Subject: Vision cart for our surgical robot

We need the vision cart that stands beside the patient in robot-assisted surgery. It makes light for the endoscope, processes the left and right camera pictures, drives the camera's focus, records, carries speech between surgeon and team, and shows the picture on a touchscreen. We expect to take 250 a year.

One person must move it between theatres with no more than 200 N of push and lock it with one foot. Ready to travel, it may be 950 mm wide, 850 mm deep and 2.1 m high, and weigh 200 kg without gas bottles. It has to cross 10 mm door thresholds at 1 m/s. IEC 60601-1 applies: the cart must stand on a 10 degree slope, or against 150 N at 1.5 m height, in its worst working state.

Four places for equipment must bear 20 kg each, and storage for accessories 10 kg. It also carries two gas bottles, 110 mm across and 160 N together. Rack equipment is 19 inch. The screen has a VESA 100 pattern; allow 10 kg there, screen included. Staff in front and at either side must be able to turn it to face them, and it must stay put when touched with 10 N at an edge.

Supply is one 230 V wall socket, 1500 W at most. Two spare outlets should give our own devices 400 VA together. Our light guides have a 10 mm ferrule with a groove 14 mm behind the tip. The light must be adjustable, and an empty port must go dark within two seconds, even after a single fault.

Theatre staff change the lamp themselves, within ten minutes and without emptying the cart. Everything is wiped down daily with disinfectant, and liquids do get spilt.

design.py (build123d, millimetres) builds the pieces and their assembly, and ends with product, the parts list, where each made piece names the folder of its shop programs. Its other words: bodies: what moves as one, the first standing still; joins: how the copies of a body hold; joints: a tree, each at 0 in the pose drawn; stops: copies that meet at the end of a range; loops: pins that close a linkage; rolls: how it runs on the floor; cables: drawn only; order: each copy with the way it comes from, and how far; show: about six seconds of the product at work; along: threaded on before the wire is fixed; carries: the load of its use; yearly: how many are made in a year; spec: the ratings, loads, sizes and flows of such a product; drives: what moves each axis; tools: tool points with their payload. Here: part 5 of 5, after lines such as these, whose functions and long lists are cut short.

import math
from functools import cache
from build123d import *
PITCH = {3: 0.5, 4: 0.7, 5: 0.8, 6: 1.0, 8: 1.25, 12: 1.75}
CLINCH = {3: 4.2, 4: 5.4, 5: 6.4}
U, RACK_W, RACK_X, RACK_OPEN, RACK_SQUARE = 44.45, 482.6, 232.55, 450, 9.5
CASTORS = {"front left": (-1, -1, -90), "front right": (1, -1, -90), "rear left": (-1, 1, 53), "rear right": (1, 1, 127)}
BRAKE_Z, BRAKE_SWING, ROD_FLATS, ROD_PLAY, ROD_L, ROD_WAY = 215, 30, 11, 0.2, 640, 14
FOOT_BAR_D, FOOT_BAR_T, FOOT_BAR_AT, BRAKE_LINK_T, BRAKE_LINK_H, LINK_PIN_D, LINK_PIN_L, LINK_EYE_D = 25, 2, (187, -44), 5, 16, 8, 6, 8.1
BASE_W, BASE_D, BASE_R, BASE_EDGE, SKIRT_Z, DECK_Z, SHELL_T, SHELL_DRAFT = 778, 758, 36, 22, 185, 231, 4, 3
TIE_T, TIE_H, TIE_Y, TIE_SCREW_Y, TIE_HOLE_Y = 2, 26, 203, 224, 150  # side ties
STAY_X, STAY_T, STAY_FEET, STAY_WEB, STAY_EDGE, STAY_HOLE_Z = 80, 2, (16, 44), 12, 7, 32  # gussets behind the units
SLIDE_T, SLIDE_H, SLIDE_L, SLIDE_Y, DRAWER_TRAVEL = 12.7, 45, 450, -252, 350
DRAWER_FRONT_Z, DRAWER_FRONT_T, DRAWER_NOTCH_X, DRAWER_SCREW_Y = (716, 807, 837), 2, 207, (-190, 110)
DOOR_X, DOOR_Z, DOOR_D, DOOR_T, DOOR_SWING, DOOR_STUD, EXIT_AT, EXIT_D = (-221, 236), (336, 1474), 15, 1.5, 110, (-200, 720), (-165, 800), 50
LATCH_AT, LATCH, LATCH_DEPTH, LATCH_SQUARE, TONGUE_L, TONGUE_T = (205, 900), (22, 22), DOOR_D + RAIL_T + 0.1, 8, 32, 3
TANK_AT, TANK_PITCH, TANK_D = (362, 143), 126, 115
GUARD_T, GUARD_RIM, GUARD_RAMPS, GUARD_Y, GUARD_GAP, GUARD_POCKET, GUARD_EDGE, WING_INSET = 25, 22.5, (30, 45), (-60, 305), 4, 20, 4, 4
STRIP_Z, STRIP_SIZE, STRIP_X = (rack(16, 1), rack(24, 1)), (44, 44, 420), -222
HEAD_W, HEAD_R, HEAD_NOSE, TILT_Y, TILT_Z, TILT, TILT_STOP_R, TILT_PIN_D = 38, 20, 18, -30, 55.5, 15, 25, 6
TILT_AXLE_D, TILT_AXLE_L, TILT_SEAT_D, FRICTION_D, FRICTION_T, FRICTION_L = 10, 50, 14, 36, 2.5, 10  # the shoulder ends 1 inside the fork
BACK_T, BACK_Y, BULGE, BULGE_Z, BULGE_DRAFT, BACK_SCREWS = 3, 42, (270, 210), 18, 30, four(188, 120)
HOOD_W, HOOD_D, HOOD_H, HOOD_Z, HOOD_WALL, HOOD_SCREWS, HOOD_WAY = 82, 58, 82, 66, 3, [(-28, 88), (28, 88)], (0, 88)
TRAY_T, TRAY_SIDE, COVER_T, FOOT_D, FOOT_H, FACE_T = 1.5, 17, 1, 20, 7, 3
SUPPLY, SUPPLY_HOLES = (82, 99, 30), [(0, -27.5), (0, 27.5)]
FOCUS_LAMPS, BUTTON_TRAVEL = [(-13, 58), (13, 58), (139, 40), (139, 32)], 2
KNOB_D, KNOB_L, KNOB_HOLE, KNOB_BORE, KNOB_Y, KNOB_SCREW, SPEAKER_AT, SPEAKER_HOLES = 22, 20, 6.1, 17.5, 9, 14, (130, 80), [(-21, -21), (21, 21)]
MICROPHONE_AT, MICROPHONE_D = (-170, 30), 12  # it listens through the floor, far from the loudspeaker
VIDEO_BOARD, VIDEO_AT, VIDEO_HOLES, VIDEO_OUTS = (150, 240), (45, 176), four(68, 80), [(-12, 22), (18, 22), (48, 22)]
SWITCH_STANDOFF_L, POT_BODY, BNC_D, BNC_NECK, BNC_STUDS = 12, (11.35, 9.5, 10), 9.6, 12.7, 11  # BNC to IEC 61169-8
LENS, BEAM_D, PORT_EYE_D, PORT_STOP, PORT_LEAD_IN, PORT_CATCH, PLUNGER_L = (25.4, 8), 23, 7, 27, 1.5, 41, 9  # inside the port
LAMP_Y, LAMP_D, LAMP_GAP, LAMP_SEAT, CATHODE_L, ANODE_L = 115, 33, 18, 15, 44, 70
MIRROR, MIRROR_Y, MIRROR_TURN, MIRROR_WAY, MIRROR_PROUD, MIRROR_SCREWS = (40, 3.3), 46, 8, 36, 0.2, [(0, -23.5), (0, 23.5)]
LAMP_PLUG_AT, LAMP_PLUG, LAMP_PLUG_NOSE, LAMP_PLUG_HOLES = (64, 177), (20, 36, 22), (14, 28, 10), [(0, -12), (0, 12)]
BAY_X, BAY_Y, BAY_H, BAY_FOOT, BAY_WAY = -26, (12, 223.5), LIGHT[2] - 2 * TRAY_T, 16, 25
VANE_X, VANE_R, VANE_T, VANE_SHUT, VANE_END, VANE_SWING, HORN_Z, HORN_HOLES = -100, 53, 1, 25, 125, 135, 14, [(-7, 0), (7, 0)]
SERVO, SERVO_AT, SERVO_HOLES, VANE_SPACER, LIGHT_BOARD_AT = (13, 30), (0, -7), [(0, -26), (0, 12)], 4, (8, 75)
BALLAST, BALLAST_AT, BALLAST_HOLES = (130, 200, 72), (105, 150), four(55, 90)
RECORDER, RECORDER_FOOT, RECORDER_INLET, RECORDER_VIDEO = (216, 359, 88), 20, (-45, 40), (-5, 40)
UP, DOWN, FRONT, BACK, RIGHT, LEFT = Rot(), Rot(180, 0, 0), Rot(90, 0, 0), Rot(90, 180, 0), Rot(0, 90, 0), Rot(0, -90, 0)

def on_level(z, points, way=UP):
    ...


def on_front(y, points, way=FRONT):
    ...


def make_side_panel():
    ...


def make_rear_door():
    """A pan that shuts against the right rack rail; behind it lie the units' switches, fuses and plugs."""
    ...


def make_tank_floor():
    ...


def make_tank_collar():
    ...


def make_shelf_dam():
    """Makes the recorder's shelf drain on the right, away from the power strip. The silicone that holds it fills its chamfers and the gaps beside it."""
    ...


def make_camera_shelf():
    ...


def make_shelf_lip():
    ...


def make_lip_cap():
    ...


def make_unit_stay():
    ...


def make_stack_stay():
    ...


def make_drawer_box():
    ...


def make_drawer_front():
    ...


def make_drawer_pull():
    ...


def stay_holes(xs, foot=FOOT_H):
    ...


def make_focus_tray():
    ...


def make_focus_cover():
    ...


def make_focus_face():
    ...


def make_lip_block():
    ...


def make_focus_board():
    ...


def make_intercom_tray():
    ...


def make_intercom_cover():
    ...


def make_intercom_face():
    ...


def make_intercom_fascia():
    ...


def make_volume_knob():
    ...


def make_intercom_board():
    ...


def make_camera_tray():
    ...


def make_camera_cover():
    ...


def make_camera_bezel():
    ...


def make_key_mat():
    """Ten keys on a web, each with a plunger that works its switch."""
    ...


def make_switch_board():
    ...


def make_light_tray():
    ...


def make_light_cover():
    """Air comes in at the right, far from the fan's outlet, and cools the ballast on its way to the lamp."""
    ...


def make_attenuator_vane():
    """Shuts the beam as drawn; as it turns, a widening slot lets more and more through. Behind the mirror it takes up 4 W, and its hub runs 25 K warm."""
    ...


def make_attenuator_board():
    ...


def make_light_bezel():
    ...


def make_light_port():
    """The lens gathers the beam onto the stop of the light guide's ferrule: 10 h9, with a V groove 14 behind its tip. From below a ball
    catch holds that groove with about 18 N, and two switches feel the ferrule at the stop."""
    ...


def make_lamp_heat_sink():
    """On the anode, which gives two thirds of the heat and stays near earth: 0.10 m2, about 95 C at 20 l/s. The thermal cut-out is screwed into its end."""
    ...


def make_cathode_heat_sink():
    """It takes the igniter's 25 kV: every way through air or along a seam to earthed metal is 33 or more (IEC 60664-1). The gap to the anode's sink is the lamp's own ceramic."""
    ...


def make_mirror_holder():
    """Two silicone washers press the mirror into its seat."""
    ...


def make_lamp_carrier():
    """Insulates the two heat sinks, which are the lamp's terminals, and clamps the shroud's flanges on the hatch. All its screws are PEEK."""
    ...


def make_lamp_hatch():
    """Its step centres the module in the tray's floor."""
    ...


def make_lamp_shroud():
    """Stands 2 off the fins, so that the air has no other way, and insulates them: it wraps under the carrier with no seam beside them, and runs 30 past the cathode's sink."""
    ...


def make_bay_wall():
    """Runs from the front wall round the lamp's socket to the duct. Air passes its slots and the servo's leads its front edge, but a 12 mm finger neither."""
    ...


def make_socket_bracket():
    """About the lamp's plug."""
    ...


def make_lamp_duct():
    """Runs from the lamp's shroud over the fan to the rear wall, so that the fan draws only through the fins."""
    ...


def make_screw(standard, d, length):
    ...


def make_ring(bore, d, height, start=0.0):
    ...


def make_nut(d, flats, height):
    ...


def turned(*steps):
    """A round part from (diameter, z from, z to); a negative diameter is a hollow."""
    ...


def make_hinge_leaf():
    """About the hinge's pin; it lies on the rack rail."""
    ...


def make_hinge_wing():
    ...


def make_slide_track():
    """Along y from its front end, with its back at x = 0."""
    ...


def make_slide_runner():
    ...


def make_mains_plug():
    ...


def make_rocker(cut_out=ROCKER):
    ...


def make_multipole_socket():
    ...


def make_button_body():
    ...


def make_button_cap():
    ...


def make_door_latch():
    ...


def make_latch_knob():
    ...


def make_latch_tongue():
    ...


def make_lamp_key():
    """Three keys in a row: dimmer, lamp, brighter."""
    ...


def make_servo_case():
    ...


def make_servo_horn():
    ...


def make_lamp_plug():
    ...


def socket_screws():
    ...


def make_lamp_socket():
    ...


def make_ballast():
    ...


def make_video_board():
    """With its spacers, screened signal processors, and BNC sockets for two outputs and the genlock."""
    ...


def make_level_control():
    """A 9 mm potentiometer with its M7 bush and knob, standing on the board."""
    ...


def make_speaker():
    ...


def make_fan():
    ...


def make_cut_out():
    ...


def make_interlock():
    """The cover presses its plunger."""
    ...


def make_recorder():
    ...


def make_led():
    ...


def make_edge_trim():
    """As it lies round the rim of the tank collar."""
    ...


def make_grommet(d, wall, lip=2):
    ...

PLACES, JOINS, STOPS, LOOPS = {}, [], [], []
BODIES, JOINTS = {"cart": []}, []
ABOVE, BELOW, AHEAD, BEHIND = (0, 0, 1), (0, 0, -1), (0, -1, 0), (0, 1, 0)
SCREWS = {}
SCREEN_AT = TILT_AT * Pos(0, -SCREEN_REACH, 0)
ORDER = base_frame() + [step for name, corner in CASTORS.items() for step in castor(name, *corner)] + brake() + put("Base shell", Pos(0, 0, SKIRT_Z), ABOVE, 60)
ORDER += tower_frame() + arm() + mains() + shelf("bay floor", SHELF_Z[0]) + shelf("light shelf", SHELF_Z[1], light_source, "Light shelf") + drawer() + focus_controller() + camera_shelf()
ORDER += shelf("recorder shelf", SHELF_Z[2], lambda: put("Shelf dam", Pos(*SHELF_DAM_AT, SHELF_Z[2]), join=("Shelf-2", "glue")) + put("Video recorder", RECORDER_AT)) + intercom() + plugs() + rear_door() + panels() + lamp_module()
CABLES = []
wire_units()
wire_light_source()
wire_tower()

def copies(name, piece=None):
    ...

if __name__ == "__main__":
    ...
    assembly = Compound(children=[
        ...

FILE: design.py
        *copies("Clinch nut M3", turned((CLINCH[3], -0.9, 0), (6.3, 0, 1.5), (-3, -0.9, 1.5))),  # Clinch nut M3
        *copies("Clinch nut M4", turned((CLINCH[4], -0.9, 0), (7.9, 0, 2), (-4, -0.9, 2))),  # Clinch nut M4
        *copies("Clinch nut M5", turned((CLINCH[5], -0.9, 0), (8.7, 0, 2), (-5, -0.9, 2))),  # Clinch nut M5
        *copies("Light bezel", make_light_bezel()),  # Light bezel
        *copies("Lamp key", make_lamp_key()),  # Lamp key
        *copies("Light tray", make_light_tray()),  # Light tray
        *copies("Light port", make_light_port()),  # Light port
        *copies("Condenser lens", turned((LENS[0], 0, LENS[1]))),  # Condenser lens
        *copies("Ball catch", turned((4, -PLUNGER_L, 0), (2.2, -PLUNGER_L - 0.8, -PLUNGER_L))),  # Ball catch
        *copies("Guide switch", turned((4, -PLUNGER_L, 0), (1.5, -PLUNGER_L - 0.7, -PLUNGER_L))),  # Guide switch
        *copies("Attenuator servo", make_servo_case()),  # Attenuator servo
        *copies("Servo horn", make_servo_horn()),  # Servo horn

        *copies("Attenuator vane", make_attenuator_vane()),  # Attenuator vane
        *copies("Vane spacer", make_ring(3.2, 6, VANE_SPACER)),  # Vane spacer
        *copies("Attenuator board", make_attenuator_board()),  # Attenuator board
        *copies("Fan", make_fan()),  # Fan
        *copies("Lock nut M4", make_nut(4, 7, 5)),  # Lock nut M4
        *copies("Xenon lamp", turned((LAMP_D, -22, 22), (LAMP_D + 2, -LAMP_GAP / 2, LAMP_GAP / 2), (-25, 20, 22))),  # Xenon lamp
        *copies("Lamp heat sink", make_lamp_heat_sink()),  # Lamp heat sink
        *copies("Cathode heat sink", make_cathode_heat_sink()),  # Cathode heat sink
        *copies("Lamp carrier", make_lamp_carrier()),  # Lamp carrier
        *copies("Mirror holder", make_mirror_holder()),  # Mirror holder
        *copies("Hot mirror", turned((MIRROR[0], 0, MIRROR[1]))),  # Hot mirror
        *copies("Mirror washer", make_ring(3.2, 9, 1)),  # Mirror washer
        *copies("Lamp hatch", make_lamp_hatch()),  # Lamp hatch
        *copies("Lamp shroud", make_lamp_shroud()),  # Lamp shroud
        *copies("Lamp plug", make_lamp_plug()),  # Lamp plug
        *copies("Lamp socket", make_lamp_socket()),  # Lamp socket
        *copies("Socket bracket", make_socket_bracket()),  # Socket bracket
        *copies("Lamp duct", make_lamp_duct()),  # Lamp duct
        *copies("Bay wall", make_bay_wall()),  # Bay wall
        *copies("Bay grommet", make_grommet(BAY_WAY, TRAY_T)),  # Bay grommet
        *copies("Thermal cut-out", make_cut_out()),  # Thermal cut-out
        *copies("Lamp ballast", make_ballast()),  # Lamp ballast
        *copies("Lamp terminal", make_ring(3.2, 7, 1)),  # Lamp terminal
        *copies("Insulating screw", make_screw("ISO7380", 4, 16)),  # Insulating screw
        *copies("Insulating screw M3", make_screw("ISO7380", 3, 8)),  # Insulating screw M3
        *copies("Mains switch", make_rocker()),  # Mains switch
        *copies("Cover interlock", make_interlock()),  # Cover interlock
        *copies("Light cover", make_light_cover()),  # Light cover
        *copies("Rubber foot", turned((FOOT_D, -3, 0), (FOOT_D - 3, -FOOT_H, -3))),  # Rubber foot
        *copies("Unit stay", make_unit_stay()),  # Unit stay
        *copies("Slide track", make_slide_track()),  # Slide track
        *copies("Slide runner", make_slide_runner()),  # Slide runner
        *copies("Drawer box", make_drawer_box()),  # Drawer box
        *copies("Drawer front", make_drawer_front()),  # Drawer front
        *copies("Drawer pull", make_drawer_pull()),  # Drawer pull
        *copies("Focus tray", make_focus_tray()),  # Focus tray
        *copies("Focus face", make_focus_face()),  # Focus face
        *copies("Lip block", make_lip_block()),  # Lip block
        *copies("Round socket", turned((12, -14, 0), (15, 0, 2), (-8, -10, 2))),  # Round socket
        *copies("Socket nut", make_nut(12, 18, 6)),  # Socket nut
        *copies("Indicator LED", make_led()),  # Indicator LED
        *copies("Focus button", make_button_body()),  # Focus button
        *copies("Focus button cap", make_button_cap()),  # Focus button cap
        *copies("Focus board", make_focus_board()),  # Focus board
        *copies("Focus cover", make_focus_cover()),  # Focus cover
        *copies("Camera shelf", make_camera_shelf()),  # Camera shelf
        *copies("Shelf lip", make_shelf_lip()),  # Shelf lip
        *copies("Lip cap", make_lip_cap()),  # Lip cap
        *copies("Camera tray", make_camera_tray()),  # Camera tray
        *copies("Key mat", make_key_mat()),  # Key mat
        *copies("Camera bezel", make_camera_bezel()),  # Camera bezel
        *copies("Multipole socket", make_multipole_socket()),  # Multipole socket
        *copies("Switch board", make_switch_board()),  # Switch board
        *copies("Level control", make_level_control()),  # Level control
        *copies("Video board", make_video_board()),  # Video board
        *copies("Camera cover", make_camera_cover()),  # Camera cover
        *copies("Stack stay", make_stack_stay()),  # Stack stay
        *copies("Shelf dam", make_shelf_dam()),  # Shelf dam
        *copies("Video recorder", make_recorder()),  # Video recorder
        *copies("Intercom tray", make_intercom_tray()),  # Intercom tray
        *copies("Intercom face", make_intercom_face()),  # Intercom face
        *copies("Volume control", turned((17, -10, 0), (10, 0, 10), (-6.05, -8, 10), (-9.1, -8, -4))),  # Volume control
        *copies("Volume shaft", turned((6, -4.05, 27), (9, -7.95, -4.05))),  # Volume shaft
        *copies("Volume nut", make_nut(10, 16, 5)),  # Volume nut
        *copies("Intercom fascia", make_intercom_fascia()),  # Intercom fascia
        *copies("Volume knob", make_volume_knob()),  # Volume knob
        *copies("Loudspeaker", make_speaker()),  # Loudspeaker
        *copies("Microphone", turned((MICROPHONE_D + 2, -1.5, 0), (MICROPHONE_D, 0, TRAY_T), (MICROPHONE_D + 4, TRAY_T, 8), (-6, -1.5, 1))),  # Microphone
        *copies("Intercom board", make_intercom_board()),  # Intercom board
        *copies("Intercom cover", make_intercom_cover()),  # Intercom cover
        *copies("Mains plug", make_mains_plug()),  # Mains plug
        *copies("BNC plug", turned((14, 4, 20), (8, 20, 34), (-BNC_D, 4, 14), (-BNC_STUDS - 0.4, 4, 10.2))),  # BNC plug
        *copies("Round plug", turned((8, -8, 38), (12, 2, 30))),  # Round plug
        *copies("Rear door", make_rear_door()),  # Rear door
        *copies("Rear grommet", make_grommet(EXIT_D, DOOR_T)),  # Rear grommet
        *copies("Door latch", make_door_latch()),  # Door latch
        *copies("Latch knob", make_latch_knob()),  # Latch knob
        *copies("Latch tongue", make_latch_tongue()),  # Latch tongue
        *copies("Hinge leaf", make_hinge_leaf()),  # Hinge leaf
        *copies("Hinge wing", make_hinge_wing()),  # Hinge wing
        *copies("Tank floor", make_tank_floor()),  # Tank floor
        *copies("Tank collar", make_tank_collar()),  # Tank collar
        *copies("Edge trim", make_edge_trim()),  # Edge trim
        *copies("Side panel", make_side_panel()),  # Side panel
        *copies("Countersunk screw M3x16"),  # Countersunk screw M3x16
        *copies("Countersunk screw M6x30"),  # Countersunk screw M6x30
        *copies("Hexagon bolt M8x12"),  # Hexagon bolt M8x12
        *copies("Set screw M3x8"),  # Set screw M3x8
        *copies("Set screw M5x10"),  # Set screw M5x10
        *copies("Set screw M12x10"),  # Set screw M12x10
        *copies("Cap screw M3x16"),  # Cap screw M3x16
        *copies("Cap screw M4x50"),  # Cap screw M4x50
        *copies("Cap screw M5x16"),  # Cap screw M5x16
        *copies("Cap screw M6x35"),  # Cap screw M6x35
        *copies("Cap screw M8x25"),  # Cap screw M8x25
        *copies("Cap screw M8x90"),  # Cap screw M8x90
        *copies("Button screw M3x6"),  # Button screw M3x6
        *copies("Button screw M3x8"),  # Button screw M3x8
        *copies("Button screw M3x10"),  # Button screw M3x10
        *copies("Button screw M3x12"),  # Button screw M3x12
        *copies("Button screw M4x6"),  # Button screw M4x6
        *copies("Button screw M4x8"),  # Button screw M4x8
        *copies("Button screw M4x10"),  # Button screw M4x10
        *copies("Button screw M4x12"),  # Button screw M4x12
        *copies("Button screw M5x10"),  # Button screw M5x10
        *copies("Button screw M5x12"),  # Button screw M5x12
        *copies("Button screw M6x10"),  # Button screw M6x10
        *copies("Button screw M6x12"),  # Button screw M6x12
        *copies("Button screw M6x16"),  # Button screw M6x16
        *copies("Button screw M6x25"),  # Button screw M6x25
        *copies("Button screw M8x35"),  # Button screw M8x35
    ])


def made(material, finish, *names):
    return {name: {"folder": name.lower().replace(" ", "_"), "material": material, "finish": finish} for name in names}


def bought(what, finish, grams, *threads, **more):
    return {"bought": what, "finish": finish, "grams": grams, **({"threads": [t for some in threads for t in some]} if threads else {}), **more}


def thread(d, places, length, male=False, pitch=None):
    """Threads that run down from each place."""
    return [{"male": male, "d": d, "pitch": pitch or PITCH[d], "from": tuple(p.position), "to": tuple((p * Pos(0, 0, -length)).position)} for p in places]


GREY, LIGHT_GREY, SLATE = "#a9acb1 paint", "#c9cbce paint", "#767b88 paint"
SHELL, DARK = "#b4b7bb plastic", "#3a3c40 plastic"
CASTOR = "central-locking swivel castor 150 x 50, total lock by a cam with detents for an 11 mm hexagon rod, conductive polyurethane tread, plate 105 x 80, 150 kg"
HINGE, DOOR_LATCH = "offset door hinge 65 mm with a stop at 110 degrees", "snap-in quarter-turn latch with wing knob and detents"
SLIDE = "ball-bearing drawer slide 450 x 45 x 12.7 with hold-in detent of 18 N, 25 kg"
FOCUS_BUTTON, VOLUME = "square push button 16 mm with return spring, 24 V 1 A", "potentiometer 10k log, 16 mm"
VANE_SERVO = "metal-geared mini servo with round horn and position feedback, travel 180 degrees, 5 V 0.6 A, 0.25 N m at stall, 80 rpm"

product = {
    "name": "Surgical robot vision cart",
    "yearly": 250,
    "pieces": {
        **made("mild steel S235", GREY, "Inner tube", "Outer tube", "Rear bar", "Side tube", "Gusset tube", "Castor pad", "Tower insert", "Arm pad", "Tilt ear", "Screen plate",
               "Corner block", "Tank collar", "Brake lever", "Foot bar"),
        **made("mild steel S235", "zinc steel", "Backing plate", "Brake crank", "Brake link"),
        **made("steel C45", "zinc steel", "Brake rod"),
        **made("steel DC01", GREY, "Side panel", "Rear door", "Top frame", "Kick panel", "Inlet panel", "Shelf", "Light shelf", "Camera shelf", "Side tie",
               "Focus cover", "Intercom cover"),
        **made("steel DC01", LIGHT_GREY, "Camera cover", "Light cover"),
        **made("steel DC01", "zinc steel", "Rack rail A", "Rack rail B", "Panel bracket", "Side bracket", "Socket bracket"),
        **made("galvanised steel DX51D", "zinc steel", "Focus tray", "Intercom tray", "Camera tray", "Light tray", "Unit stay", "Stack stay", "Mains cover", "Bay wall"),
        **made("aluminium 6063-T6", GREY, "Corner post A", "Corner post B", "Tank post", "Front tank post"),
        **made("aluminium 6063-T6", "aluminium", "Shelf lip", "Lamp heat sink", "Cathode heat sink"),
        **made("aluminium 5052-H32", GREY, "Bottom frame", "Intercom face", "Drawer box", "Drawer front"),
        **made("aluminium 5052-H32", SLATE, "Focus face"),
        **made("aluminium 5052-H32", "aluminium", "Channel lid", "Screen chassis", "Attenuator vane"),
        **made("aluminium 6061-T6", "aluminium", "Arm post", "Swing arm", "Pan head", "Light port", "Volume knob", "Lip block", "Dust cap", "Shelf dam"),
        **made("stainless steel 303", "stainless steel", "Spindle"),
        **made("acetal (POM)", "white plastic", "Pivot bush", "Friction bush"),
        **made("phenolic laminate", DARK, "Lamp carrier", "Lamp hatch", "Mirror holder", "Drag plug"),
        **made("ABS V0", SHELL, "Base shell", "Cap", "Screen bezel", "Screen back", "Intercom fascia"),
        **made("ABS V0", "#d2d4d6 plastic", "Camera bezel", "Light bezel"),
        **made("ABS", SHELL, "Cable hood", "Drawer pull"),
        **made("ABS", DARK, "Lip cap"),
        **made("PC V0", DARK, "Lamp duct", "Lamp shroud"),
        **made("HDPE", DARK, "Tank floor"),
        **made("foam", "black rubber", "Display gasket"),
        **made("silicone", "#8d96a3 plastic", "Key mat"),
        **made("FR4", "green plastic", "Focus board", "Intercom board", "Switch board", "Attenuator board"),
        **{name: {"bought": f"{standard} M{d}x{length}"} for name, (standard, d, length) in SCREWS.items()},
        **{name: {"bought": what} for name, what in (("Nut M4", "ISO4032 M4"), ("Nut M6", "ISO4032 M6"), ("Lock nut M4", "ISO10511 M4"), ("Lock nut M8", "ISO7040 M8"),
                                                     ("Socket nut", "ISO4035 M12x1"), ("Volume nut", "ISO4035 M10x0.75"), *((f"Clinch nut M{d}", f"CLINCH M{d}") for d in CLINCH),
                                                     ("Standoff M3x8", "STANDOFF M3x8"), ("Standoff M3x12", "STANDOFF M3x12"), ("Standoff M4x22", "STANDOFF M4x22"), ("Earth stud", "STUD M4x10"), ("Stop pin", "ISO2338 10x20"),
                                                     ("Tilt stop pin", "ISO2338 6x50"), ("Threaded insert", "INSERT M3x3"), ("Rubber foot", "FOOT 20x7"), ("Indicator LED", "LED 3"))},
        "Castor plate": bought(CASTOR, "zinc steel", 520),
        "Castor fork": bought(CASTOR, "#b9bcc0 paint", 750),
        "Castor wheel": bought(CASTOR, "#9a9da2 plastic", 700),
        "Castor cam": bought(CASTOR, "zinc steel", 20),
        "Rod collar": bought("clamp collar 22 x 8 with a hexagon bore of 11", "zinc steel", 17),
        "Link pin": bought("shoulder screw ISO 7379 8 x 6, M6", "blackened steel", 10, thread(6, [Pos(0, 0, -LINK_PIN_L)], 11, True)),
        "Hinge leaf": bought(HINGE, "zinc steel", 60),
        "Hinge wing": bought(HINGE, "zinc steel", 40),
        "Door latch": bought(DOOR_LATCH, "black plastic", 14),
        "Latch knob": bought(DOOR_LATCH, "black plastic", 20, thread(5, [Pos(0, 0, 0.2 - TONGUE_T - LATCH_DEPTH) * DOWN], 12)),
        "Latch tongue": bought("tongue 32 mm for a quarter-turn latch with an 8 mm square", "zinc steel", 16),
        "Slide track": bought(SLIDE, "zinc steel", 330, thread(4, [Pos(0, s * TIE_HOLE_Y - SLIDE_Y) * RIGHT for s in (-1, 1)], 5)),
        "Slide runner": bought(SLIDE, "zinc steel", 200, thread(4, [Pos(-SLIDE_T, y - SLIDE_Y) * LEFT for y in DRAWER_SCREW_Y], 5.7)),
        "Cage nut": bought("cage nut M6 for 9.5 square holes, spring clip", "zinc steel", 4, thread(6, [Pos(0, 0, 6)], 6)),
        "Tilt axle": bought("shoulder screw ISO 7379 10 x 50, M8", "blackened steel", 45, thread(8, [Pos(0, 0, -TILT_AXLE_L)], 13, True)),
        "Disc spring": bought("disc spring DIN 2093 20 x 8.2 x 1, 1100 N", "blackened steel", 2, material="spring steel"),
        "Drag spring": bought("disc spring pack DIN 2093 10 x 4.2 x 0.6, two by two, 1100 N", "blackened steel", 1.2, material="spring steel"),
        "Cap spacer": bought("steel spacer sleeve 16 x 8.4 x 20", "zinc steel", 23),
        "Washer M6": bought("heavy washer DIN 7349 6.4 x 17 x 3", "zinc steel", 4.6),
        "Pad grommet": bought("grommet 20 x 4", "black rubber", 2, material="rubber"),
        "Inlet boot": bought("insulating boot for a fused IEC inlet", "black rubber", 6, material="rubber"),
        "Breaker boot": bought("insulating boot for a rocker 22 x 30", "black rubber", 5, material="rubber"),
        "Top grommet": bought("grommet 20 x 2", "black rubber", 2, material="rubber"),
        "Rear grommet": bought("grommet 50 x 1.5, bore 44", "black rubber", 7, material="rubber"),
        "Bay grommet": bought("grommet 25 x 1.5", "black rubber", 3, material="rubber"),
        "Edge trim": bought("clip-on rubber edge trim with a steel core, 8 x 7, for sheet of 3", "black rubber", 45, material="rubber"),
        "Mains grommet": bought("grommet 16 x 1", "black rubber", 1.5, material="rubber"),
        "Fuse holder": bought("touch-proof panel fuse holder M12x1 with fuse 5 x 20, 250 V 1 A", "black plastic", 8, thread(12, [Pos()], 14, True, 1)),
        "Microphone": bought("electret microphone in a snap-in rubber holder, 2 to 10 V", "black rubber", 2, material="rubber"),
        "Earth tag M6": bought("ring terminal M6 with toothed washer", "brass", 1),
        "Earth tag M4": bought("ring terminal M4 with toothed washer", "brass", 0.6),
        "Lamp terminal": bought("ring terminal M3 for 4 mm2", "brass", 0.3),
        "Insulating screw": bought("PEEK button screw M4 x 16", "#c9b48a plastic", 0.4, thread(4, [Pos()], 16, True)),
        "Insulating screw M3": bought("PEEK button screw M3 x 8", "#c9b48a plastic", 0.1, thread(3, [Pos()], 8, True)),
        "Vane spacer": bought("PEEK spacer 6 x 3.2 x 4", "#c9b48a plastic", 0.1),
        "Mirror washer": bought("silicone washer 3.2 x 9 x 1", "#c0553a rubber", 0.1, material="silicone"),
        "Hot mirror": bought("hot mirror 40 x 3.3 on borosilicate glass, reflects infrared and ultraviolet", "clear", 9, material="glass"),
        "Ball catch": bought("ball plunger M4 x 9 with nylon locking patch, 0.8 of travel, 12 N", "stainless steel", 0.6, thread(4, [Pos()], PLUNGER_L, True)),
        "Guide switch": bought("miniature plunger switch M4 x 9 with nylon locking patch, 1 mm of travel, 24 V 20 mA", "stainless steel", 0.8, thread(4, [Pos()], PLUNGER_L, True)),
        "Attenuator servo": bought(VANE_SERVO, "black plastic", 17, thread(3, on_level(0, SERVO_HOLES, DOWN), 3)),
        "Servo horn": bought(VANE_SERVO, "aluminium", 3, thread(3, on_level(HORN_Z, HORN_HOLES), 3)),
        "Lamp plug": bought("blind-mate lamp plug, two poles of 30 kV 25 A and two signal pins", "white plastic", 30, thread(3, on_level(0, LAMP_PLUG_HOLES, DOWN), 8)),
        "Lamp socket": bought("floating blind-mate lamp socket, two poles of 30 kV 25 A and two signal pins", "white plastic", 35, thread(3, socket_screws(), 8)),
        "Bonding pin": bought("equipotential pin 6 mm, DIN 42801", "brass", 12, thread(6, [Pos()], 14, True)),
        "Mains inlet": bought("snap-in inlet IEC 60320 C14 with two fuses, 250 V 10 A", "black plastic", 12),
        "Mains plug": bought("moulded cord plug IEC 60320, 250 V 10 A", "black plastic", 25),
        "Mains switch": bought("snap-in rocker switch, two poles, 250 V 6 A", DARK, 6),
        "Circuit breaker": bought("snap-in rocker circuit breaker, two poles, 250 V 6 A", "black plastic", 35),
        "Isolation transformer": bought("toroidal medical isolation transformer 230 V 1500 VA with inrush limiter and thermal fuse", "black plastic", 12000),
        "Power strip": bought("power strip, 8 outlets IEC 60320, 250 V 10 A, the last two behind a resettable 2 A breaker", "aluminium", 800, thread(6, on_front(0, [(-RACK_X - STRIP_X, z - sum(STRIP_Z) / 2) for z in STRIP_Z], BACK), 11)),
        "Power supply": bought("enclosed medical power supply 230 V to 12 V 50 W", "aluminium", 230, thread(3, on_level(0, SUPPLY_HOLES, DOWN), 7)),
        "Round socket": bought("push-pull panel socket, 6 pins, M12x1", "chrome", 12, thread(12, [Pos()], 14, True, 1)),
        "Round plug": bought("push-pull plug, 6 pins", "chrome", 15),
        "BNC plug": bought("BNC plug 75 ohm", "chrome", 12),
        "Focus button": bought(FOCUS_BUTTON, "black plastic", 6),
        "Focus button cap": bought(FOCUS_BUTTON, "#2f9dbb plastic", 1),
        "Volume control": bought(VOLUME, "zinc steel", 8, thread(10, [Pos(0, 0, 10)], 10, True, 0.75)),
        "Volume shaft": bought(VOLUME, "aluminium", 3),
        "Loudspeaker": bought("loudspeaker 50 mm, 50 ohm 2 W", "black plastic", 45, thread(3, on_level(0, SPEAKER_HOLES, DOWN), 5)),
        "Multipole socket": bought("snap-in socket, 20 pins and 3 coaxial contacts", DARK, 15),  # the same socket serves camera head and console
        "Level control": bought("board potentiometer 10k, 9 mm, with knob", "#e4e5e7 plastic", 6),
        "Video board": bought("3-CCD camera processing and output board with genlock, 12 V 18 W", "green plastic", 420, thread(3, on_level(0, VIDEO_HOLES, DOWN), 7)),
        "Xenon lamp": bought("ceramic xenon reflector lamp 14 V 300 W", "white plastic", 130, material="ceramic"),
        "Condenser lens": bought("condenser lens 25.4 mm, f 25, with infrared filter", "clear", 9, material="glass"),
        "Lamp ballast": bought("xenon lamp supply 230 V 300 W with igniter, lamp timer, two enable loops and 12 V 2 A output", "aluminium", 1700, thread(4, on_level(0, BALLAST_HOLES, DOWN), 8)),
        "Lamp key": bought("strip of three keys 30 x 12, 12 V", "#8d96a3 plastic", 10),
        "Fan": bought("fan 80 x 38, 12 V 9 W", "black plastic", 170),
        "Thermal cut-out": bought("thermal cut-out 125 C with insulated M4 stud, 250 V 10 A", "aluminium", 6, thread(4, [Pos()], 5, True)),
        "Cover interlock": bought("micro switch with 3 mm of overtravel, 250 V 10 A", "black plastic", 7, thread(3, on_level(0, [(-11, 0), (11, 0)]), 10)),
        "Video recorder": bought("digital video cassette recorder, half rack, 230 V 35 W", LIGHT_GREY, 4500, thread(3, on_front(RECORDER[1], stay_holes((-STAY_X, STAY_X), RECORDER_FOOT), BACK), 6)),
        "Touch display": bought("15.0 inch LCD module 326.5 x 253.5 with touch glass, 12 V 15 W", "#565b63 plastic", 1700),
        "Screen controller": bought("LCD and touch controller board with RS-232 touch output, 12 V 5 W", "green plastic", 80),
        "Keypad": bought("self-adhesive membrane keypad, six keys", "#8d96a3 plastic", 4),
    },
    "drives": [{"joint": "attenuator", "by": ["Attenuator servo-1", "Servo horn-1"], "rated": 0.08, "peak": 0.25, "speed": 400}],  # every other axis is moved by hand or foot
    "bodies": BODIES,
    "joins": JOINS,
    "joints": JOINTS,
    "stops": STOPS,
    "loops": LOOPS,
    "cables": CABLES,
    "order": ORDER,
    "rolls": {"along": BEHIND, "wheels": [[f"{name} wheel", f"Castor wheel-{k}"] for k, name in enumerate(CASTORS, 1)]},
    "tools": [{"on": "Screen plate-1", "at": tuple((SCREEN_AT * Pos(0, BACK_Y, 0)).position), "payload_kg": 10}],  # the arm's rating includes the screen's own 4 kg
    "carries": [*({"on": [name], "newtons": 200} for name in ("Shelf-1", "Light shelf-1", "Shelf-2", "Camera shelf-1")), {"on": ["Drawer box-1"], "newtons": 100}, {"on": ["Tank floor-1"], "newtons": 160}],
    "spec": {
        "grams": 161000,
        "size": [BASE_W / 2 + TANK_AT[0] + TANK_D / 2 + GUARD_RIM, None, SCREEN_AT.position.Z + HOOD_Z + HOOD_H],
        "volts": 230,
        "watts": 1500,
        "mates": [["Screen plate-1", "VESA 100"], ["Focus face-1", "rack 19"], ["Intercom face-1", "rack 19"]],
    },
    "show": [
        {"move": {f"{name} swivel": (-90 - angle + 180) % 360 - 180 for name, (_, y, angle) in CASTORS.items() if y > 0}, "seconds": 0.6},
        {"move": {"roll": 400}, "seconds": 1.2},
        {"move": {"front left swivel": 35, "front right swivel": 35}, "seconds": 0.3},
        {"move": {"brake": BRAKE_SWING}, "seconds": 0.4},
        {"move": {"swing": -110, "pan": 90}, "seconds": 1.3},
        {"move": {"tilt": TILT, "focus in": BUTTON_TRAVEL, "volume": 120, "attenuator": VANE_SWING}, "light": True, "seconds": 0.6},
        {"move": {"drawer": DRAWER_TRAVEL, "focus in": 0, "focus out": BUTTON_TRAVEL, "latch": 90}, "seconds": 0.8},
        {"move": {"door": 80}, "seconds": 0.6},
        {"move": {"swing": 0, "pan": 0, "tilt": 0, "drawer": 0, "focus out": 0, "door": 0}, "seconds": 1.1},
    ],
}
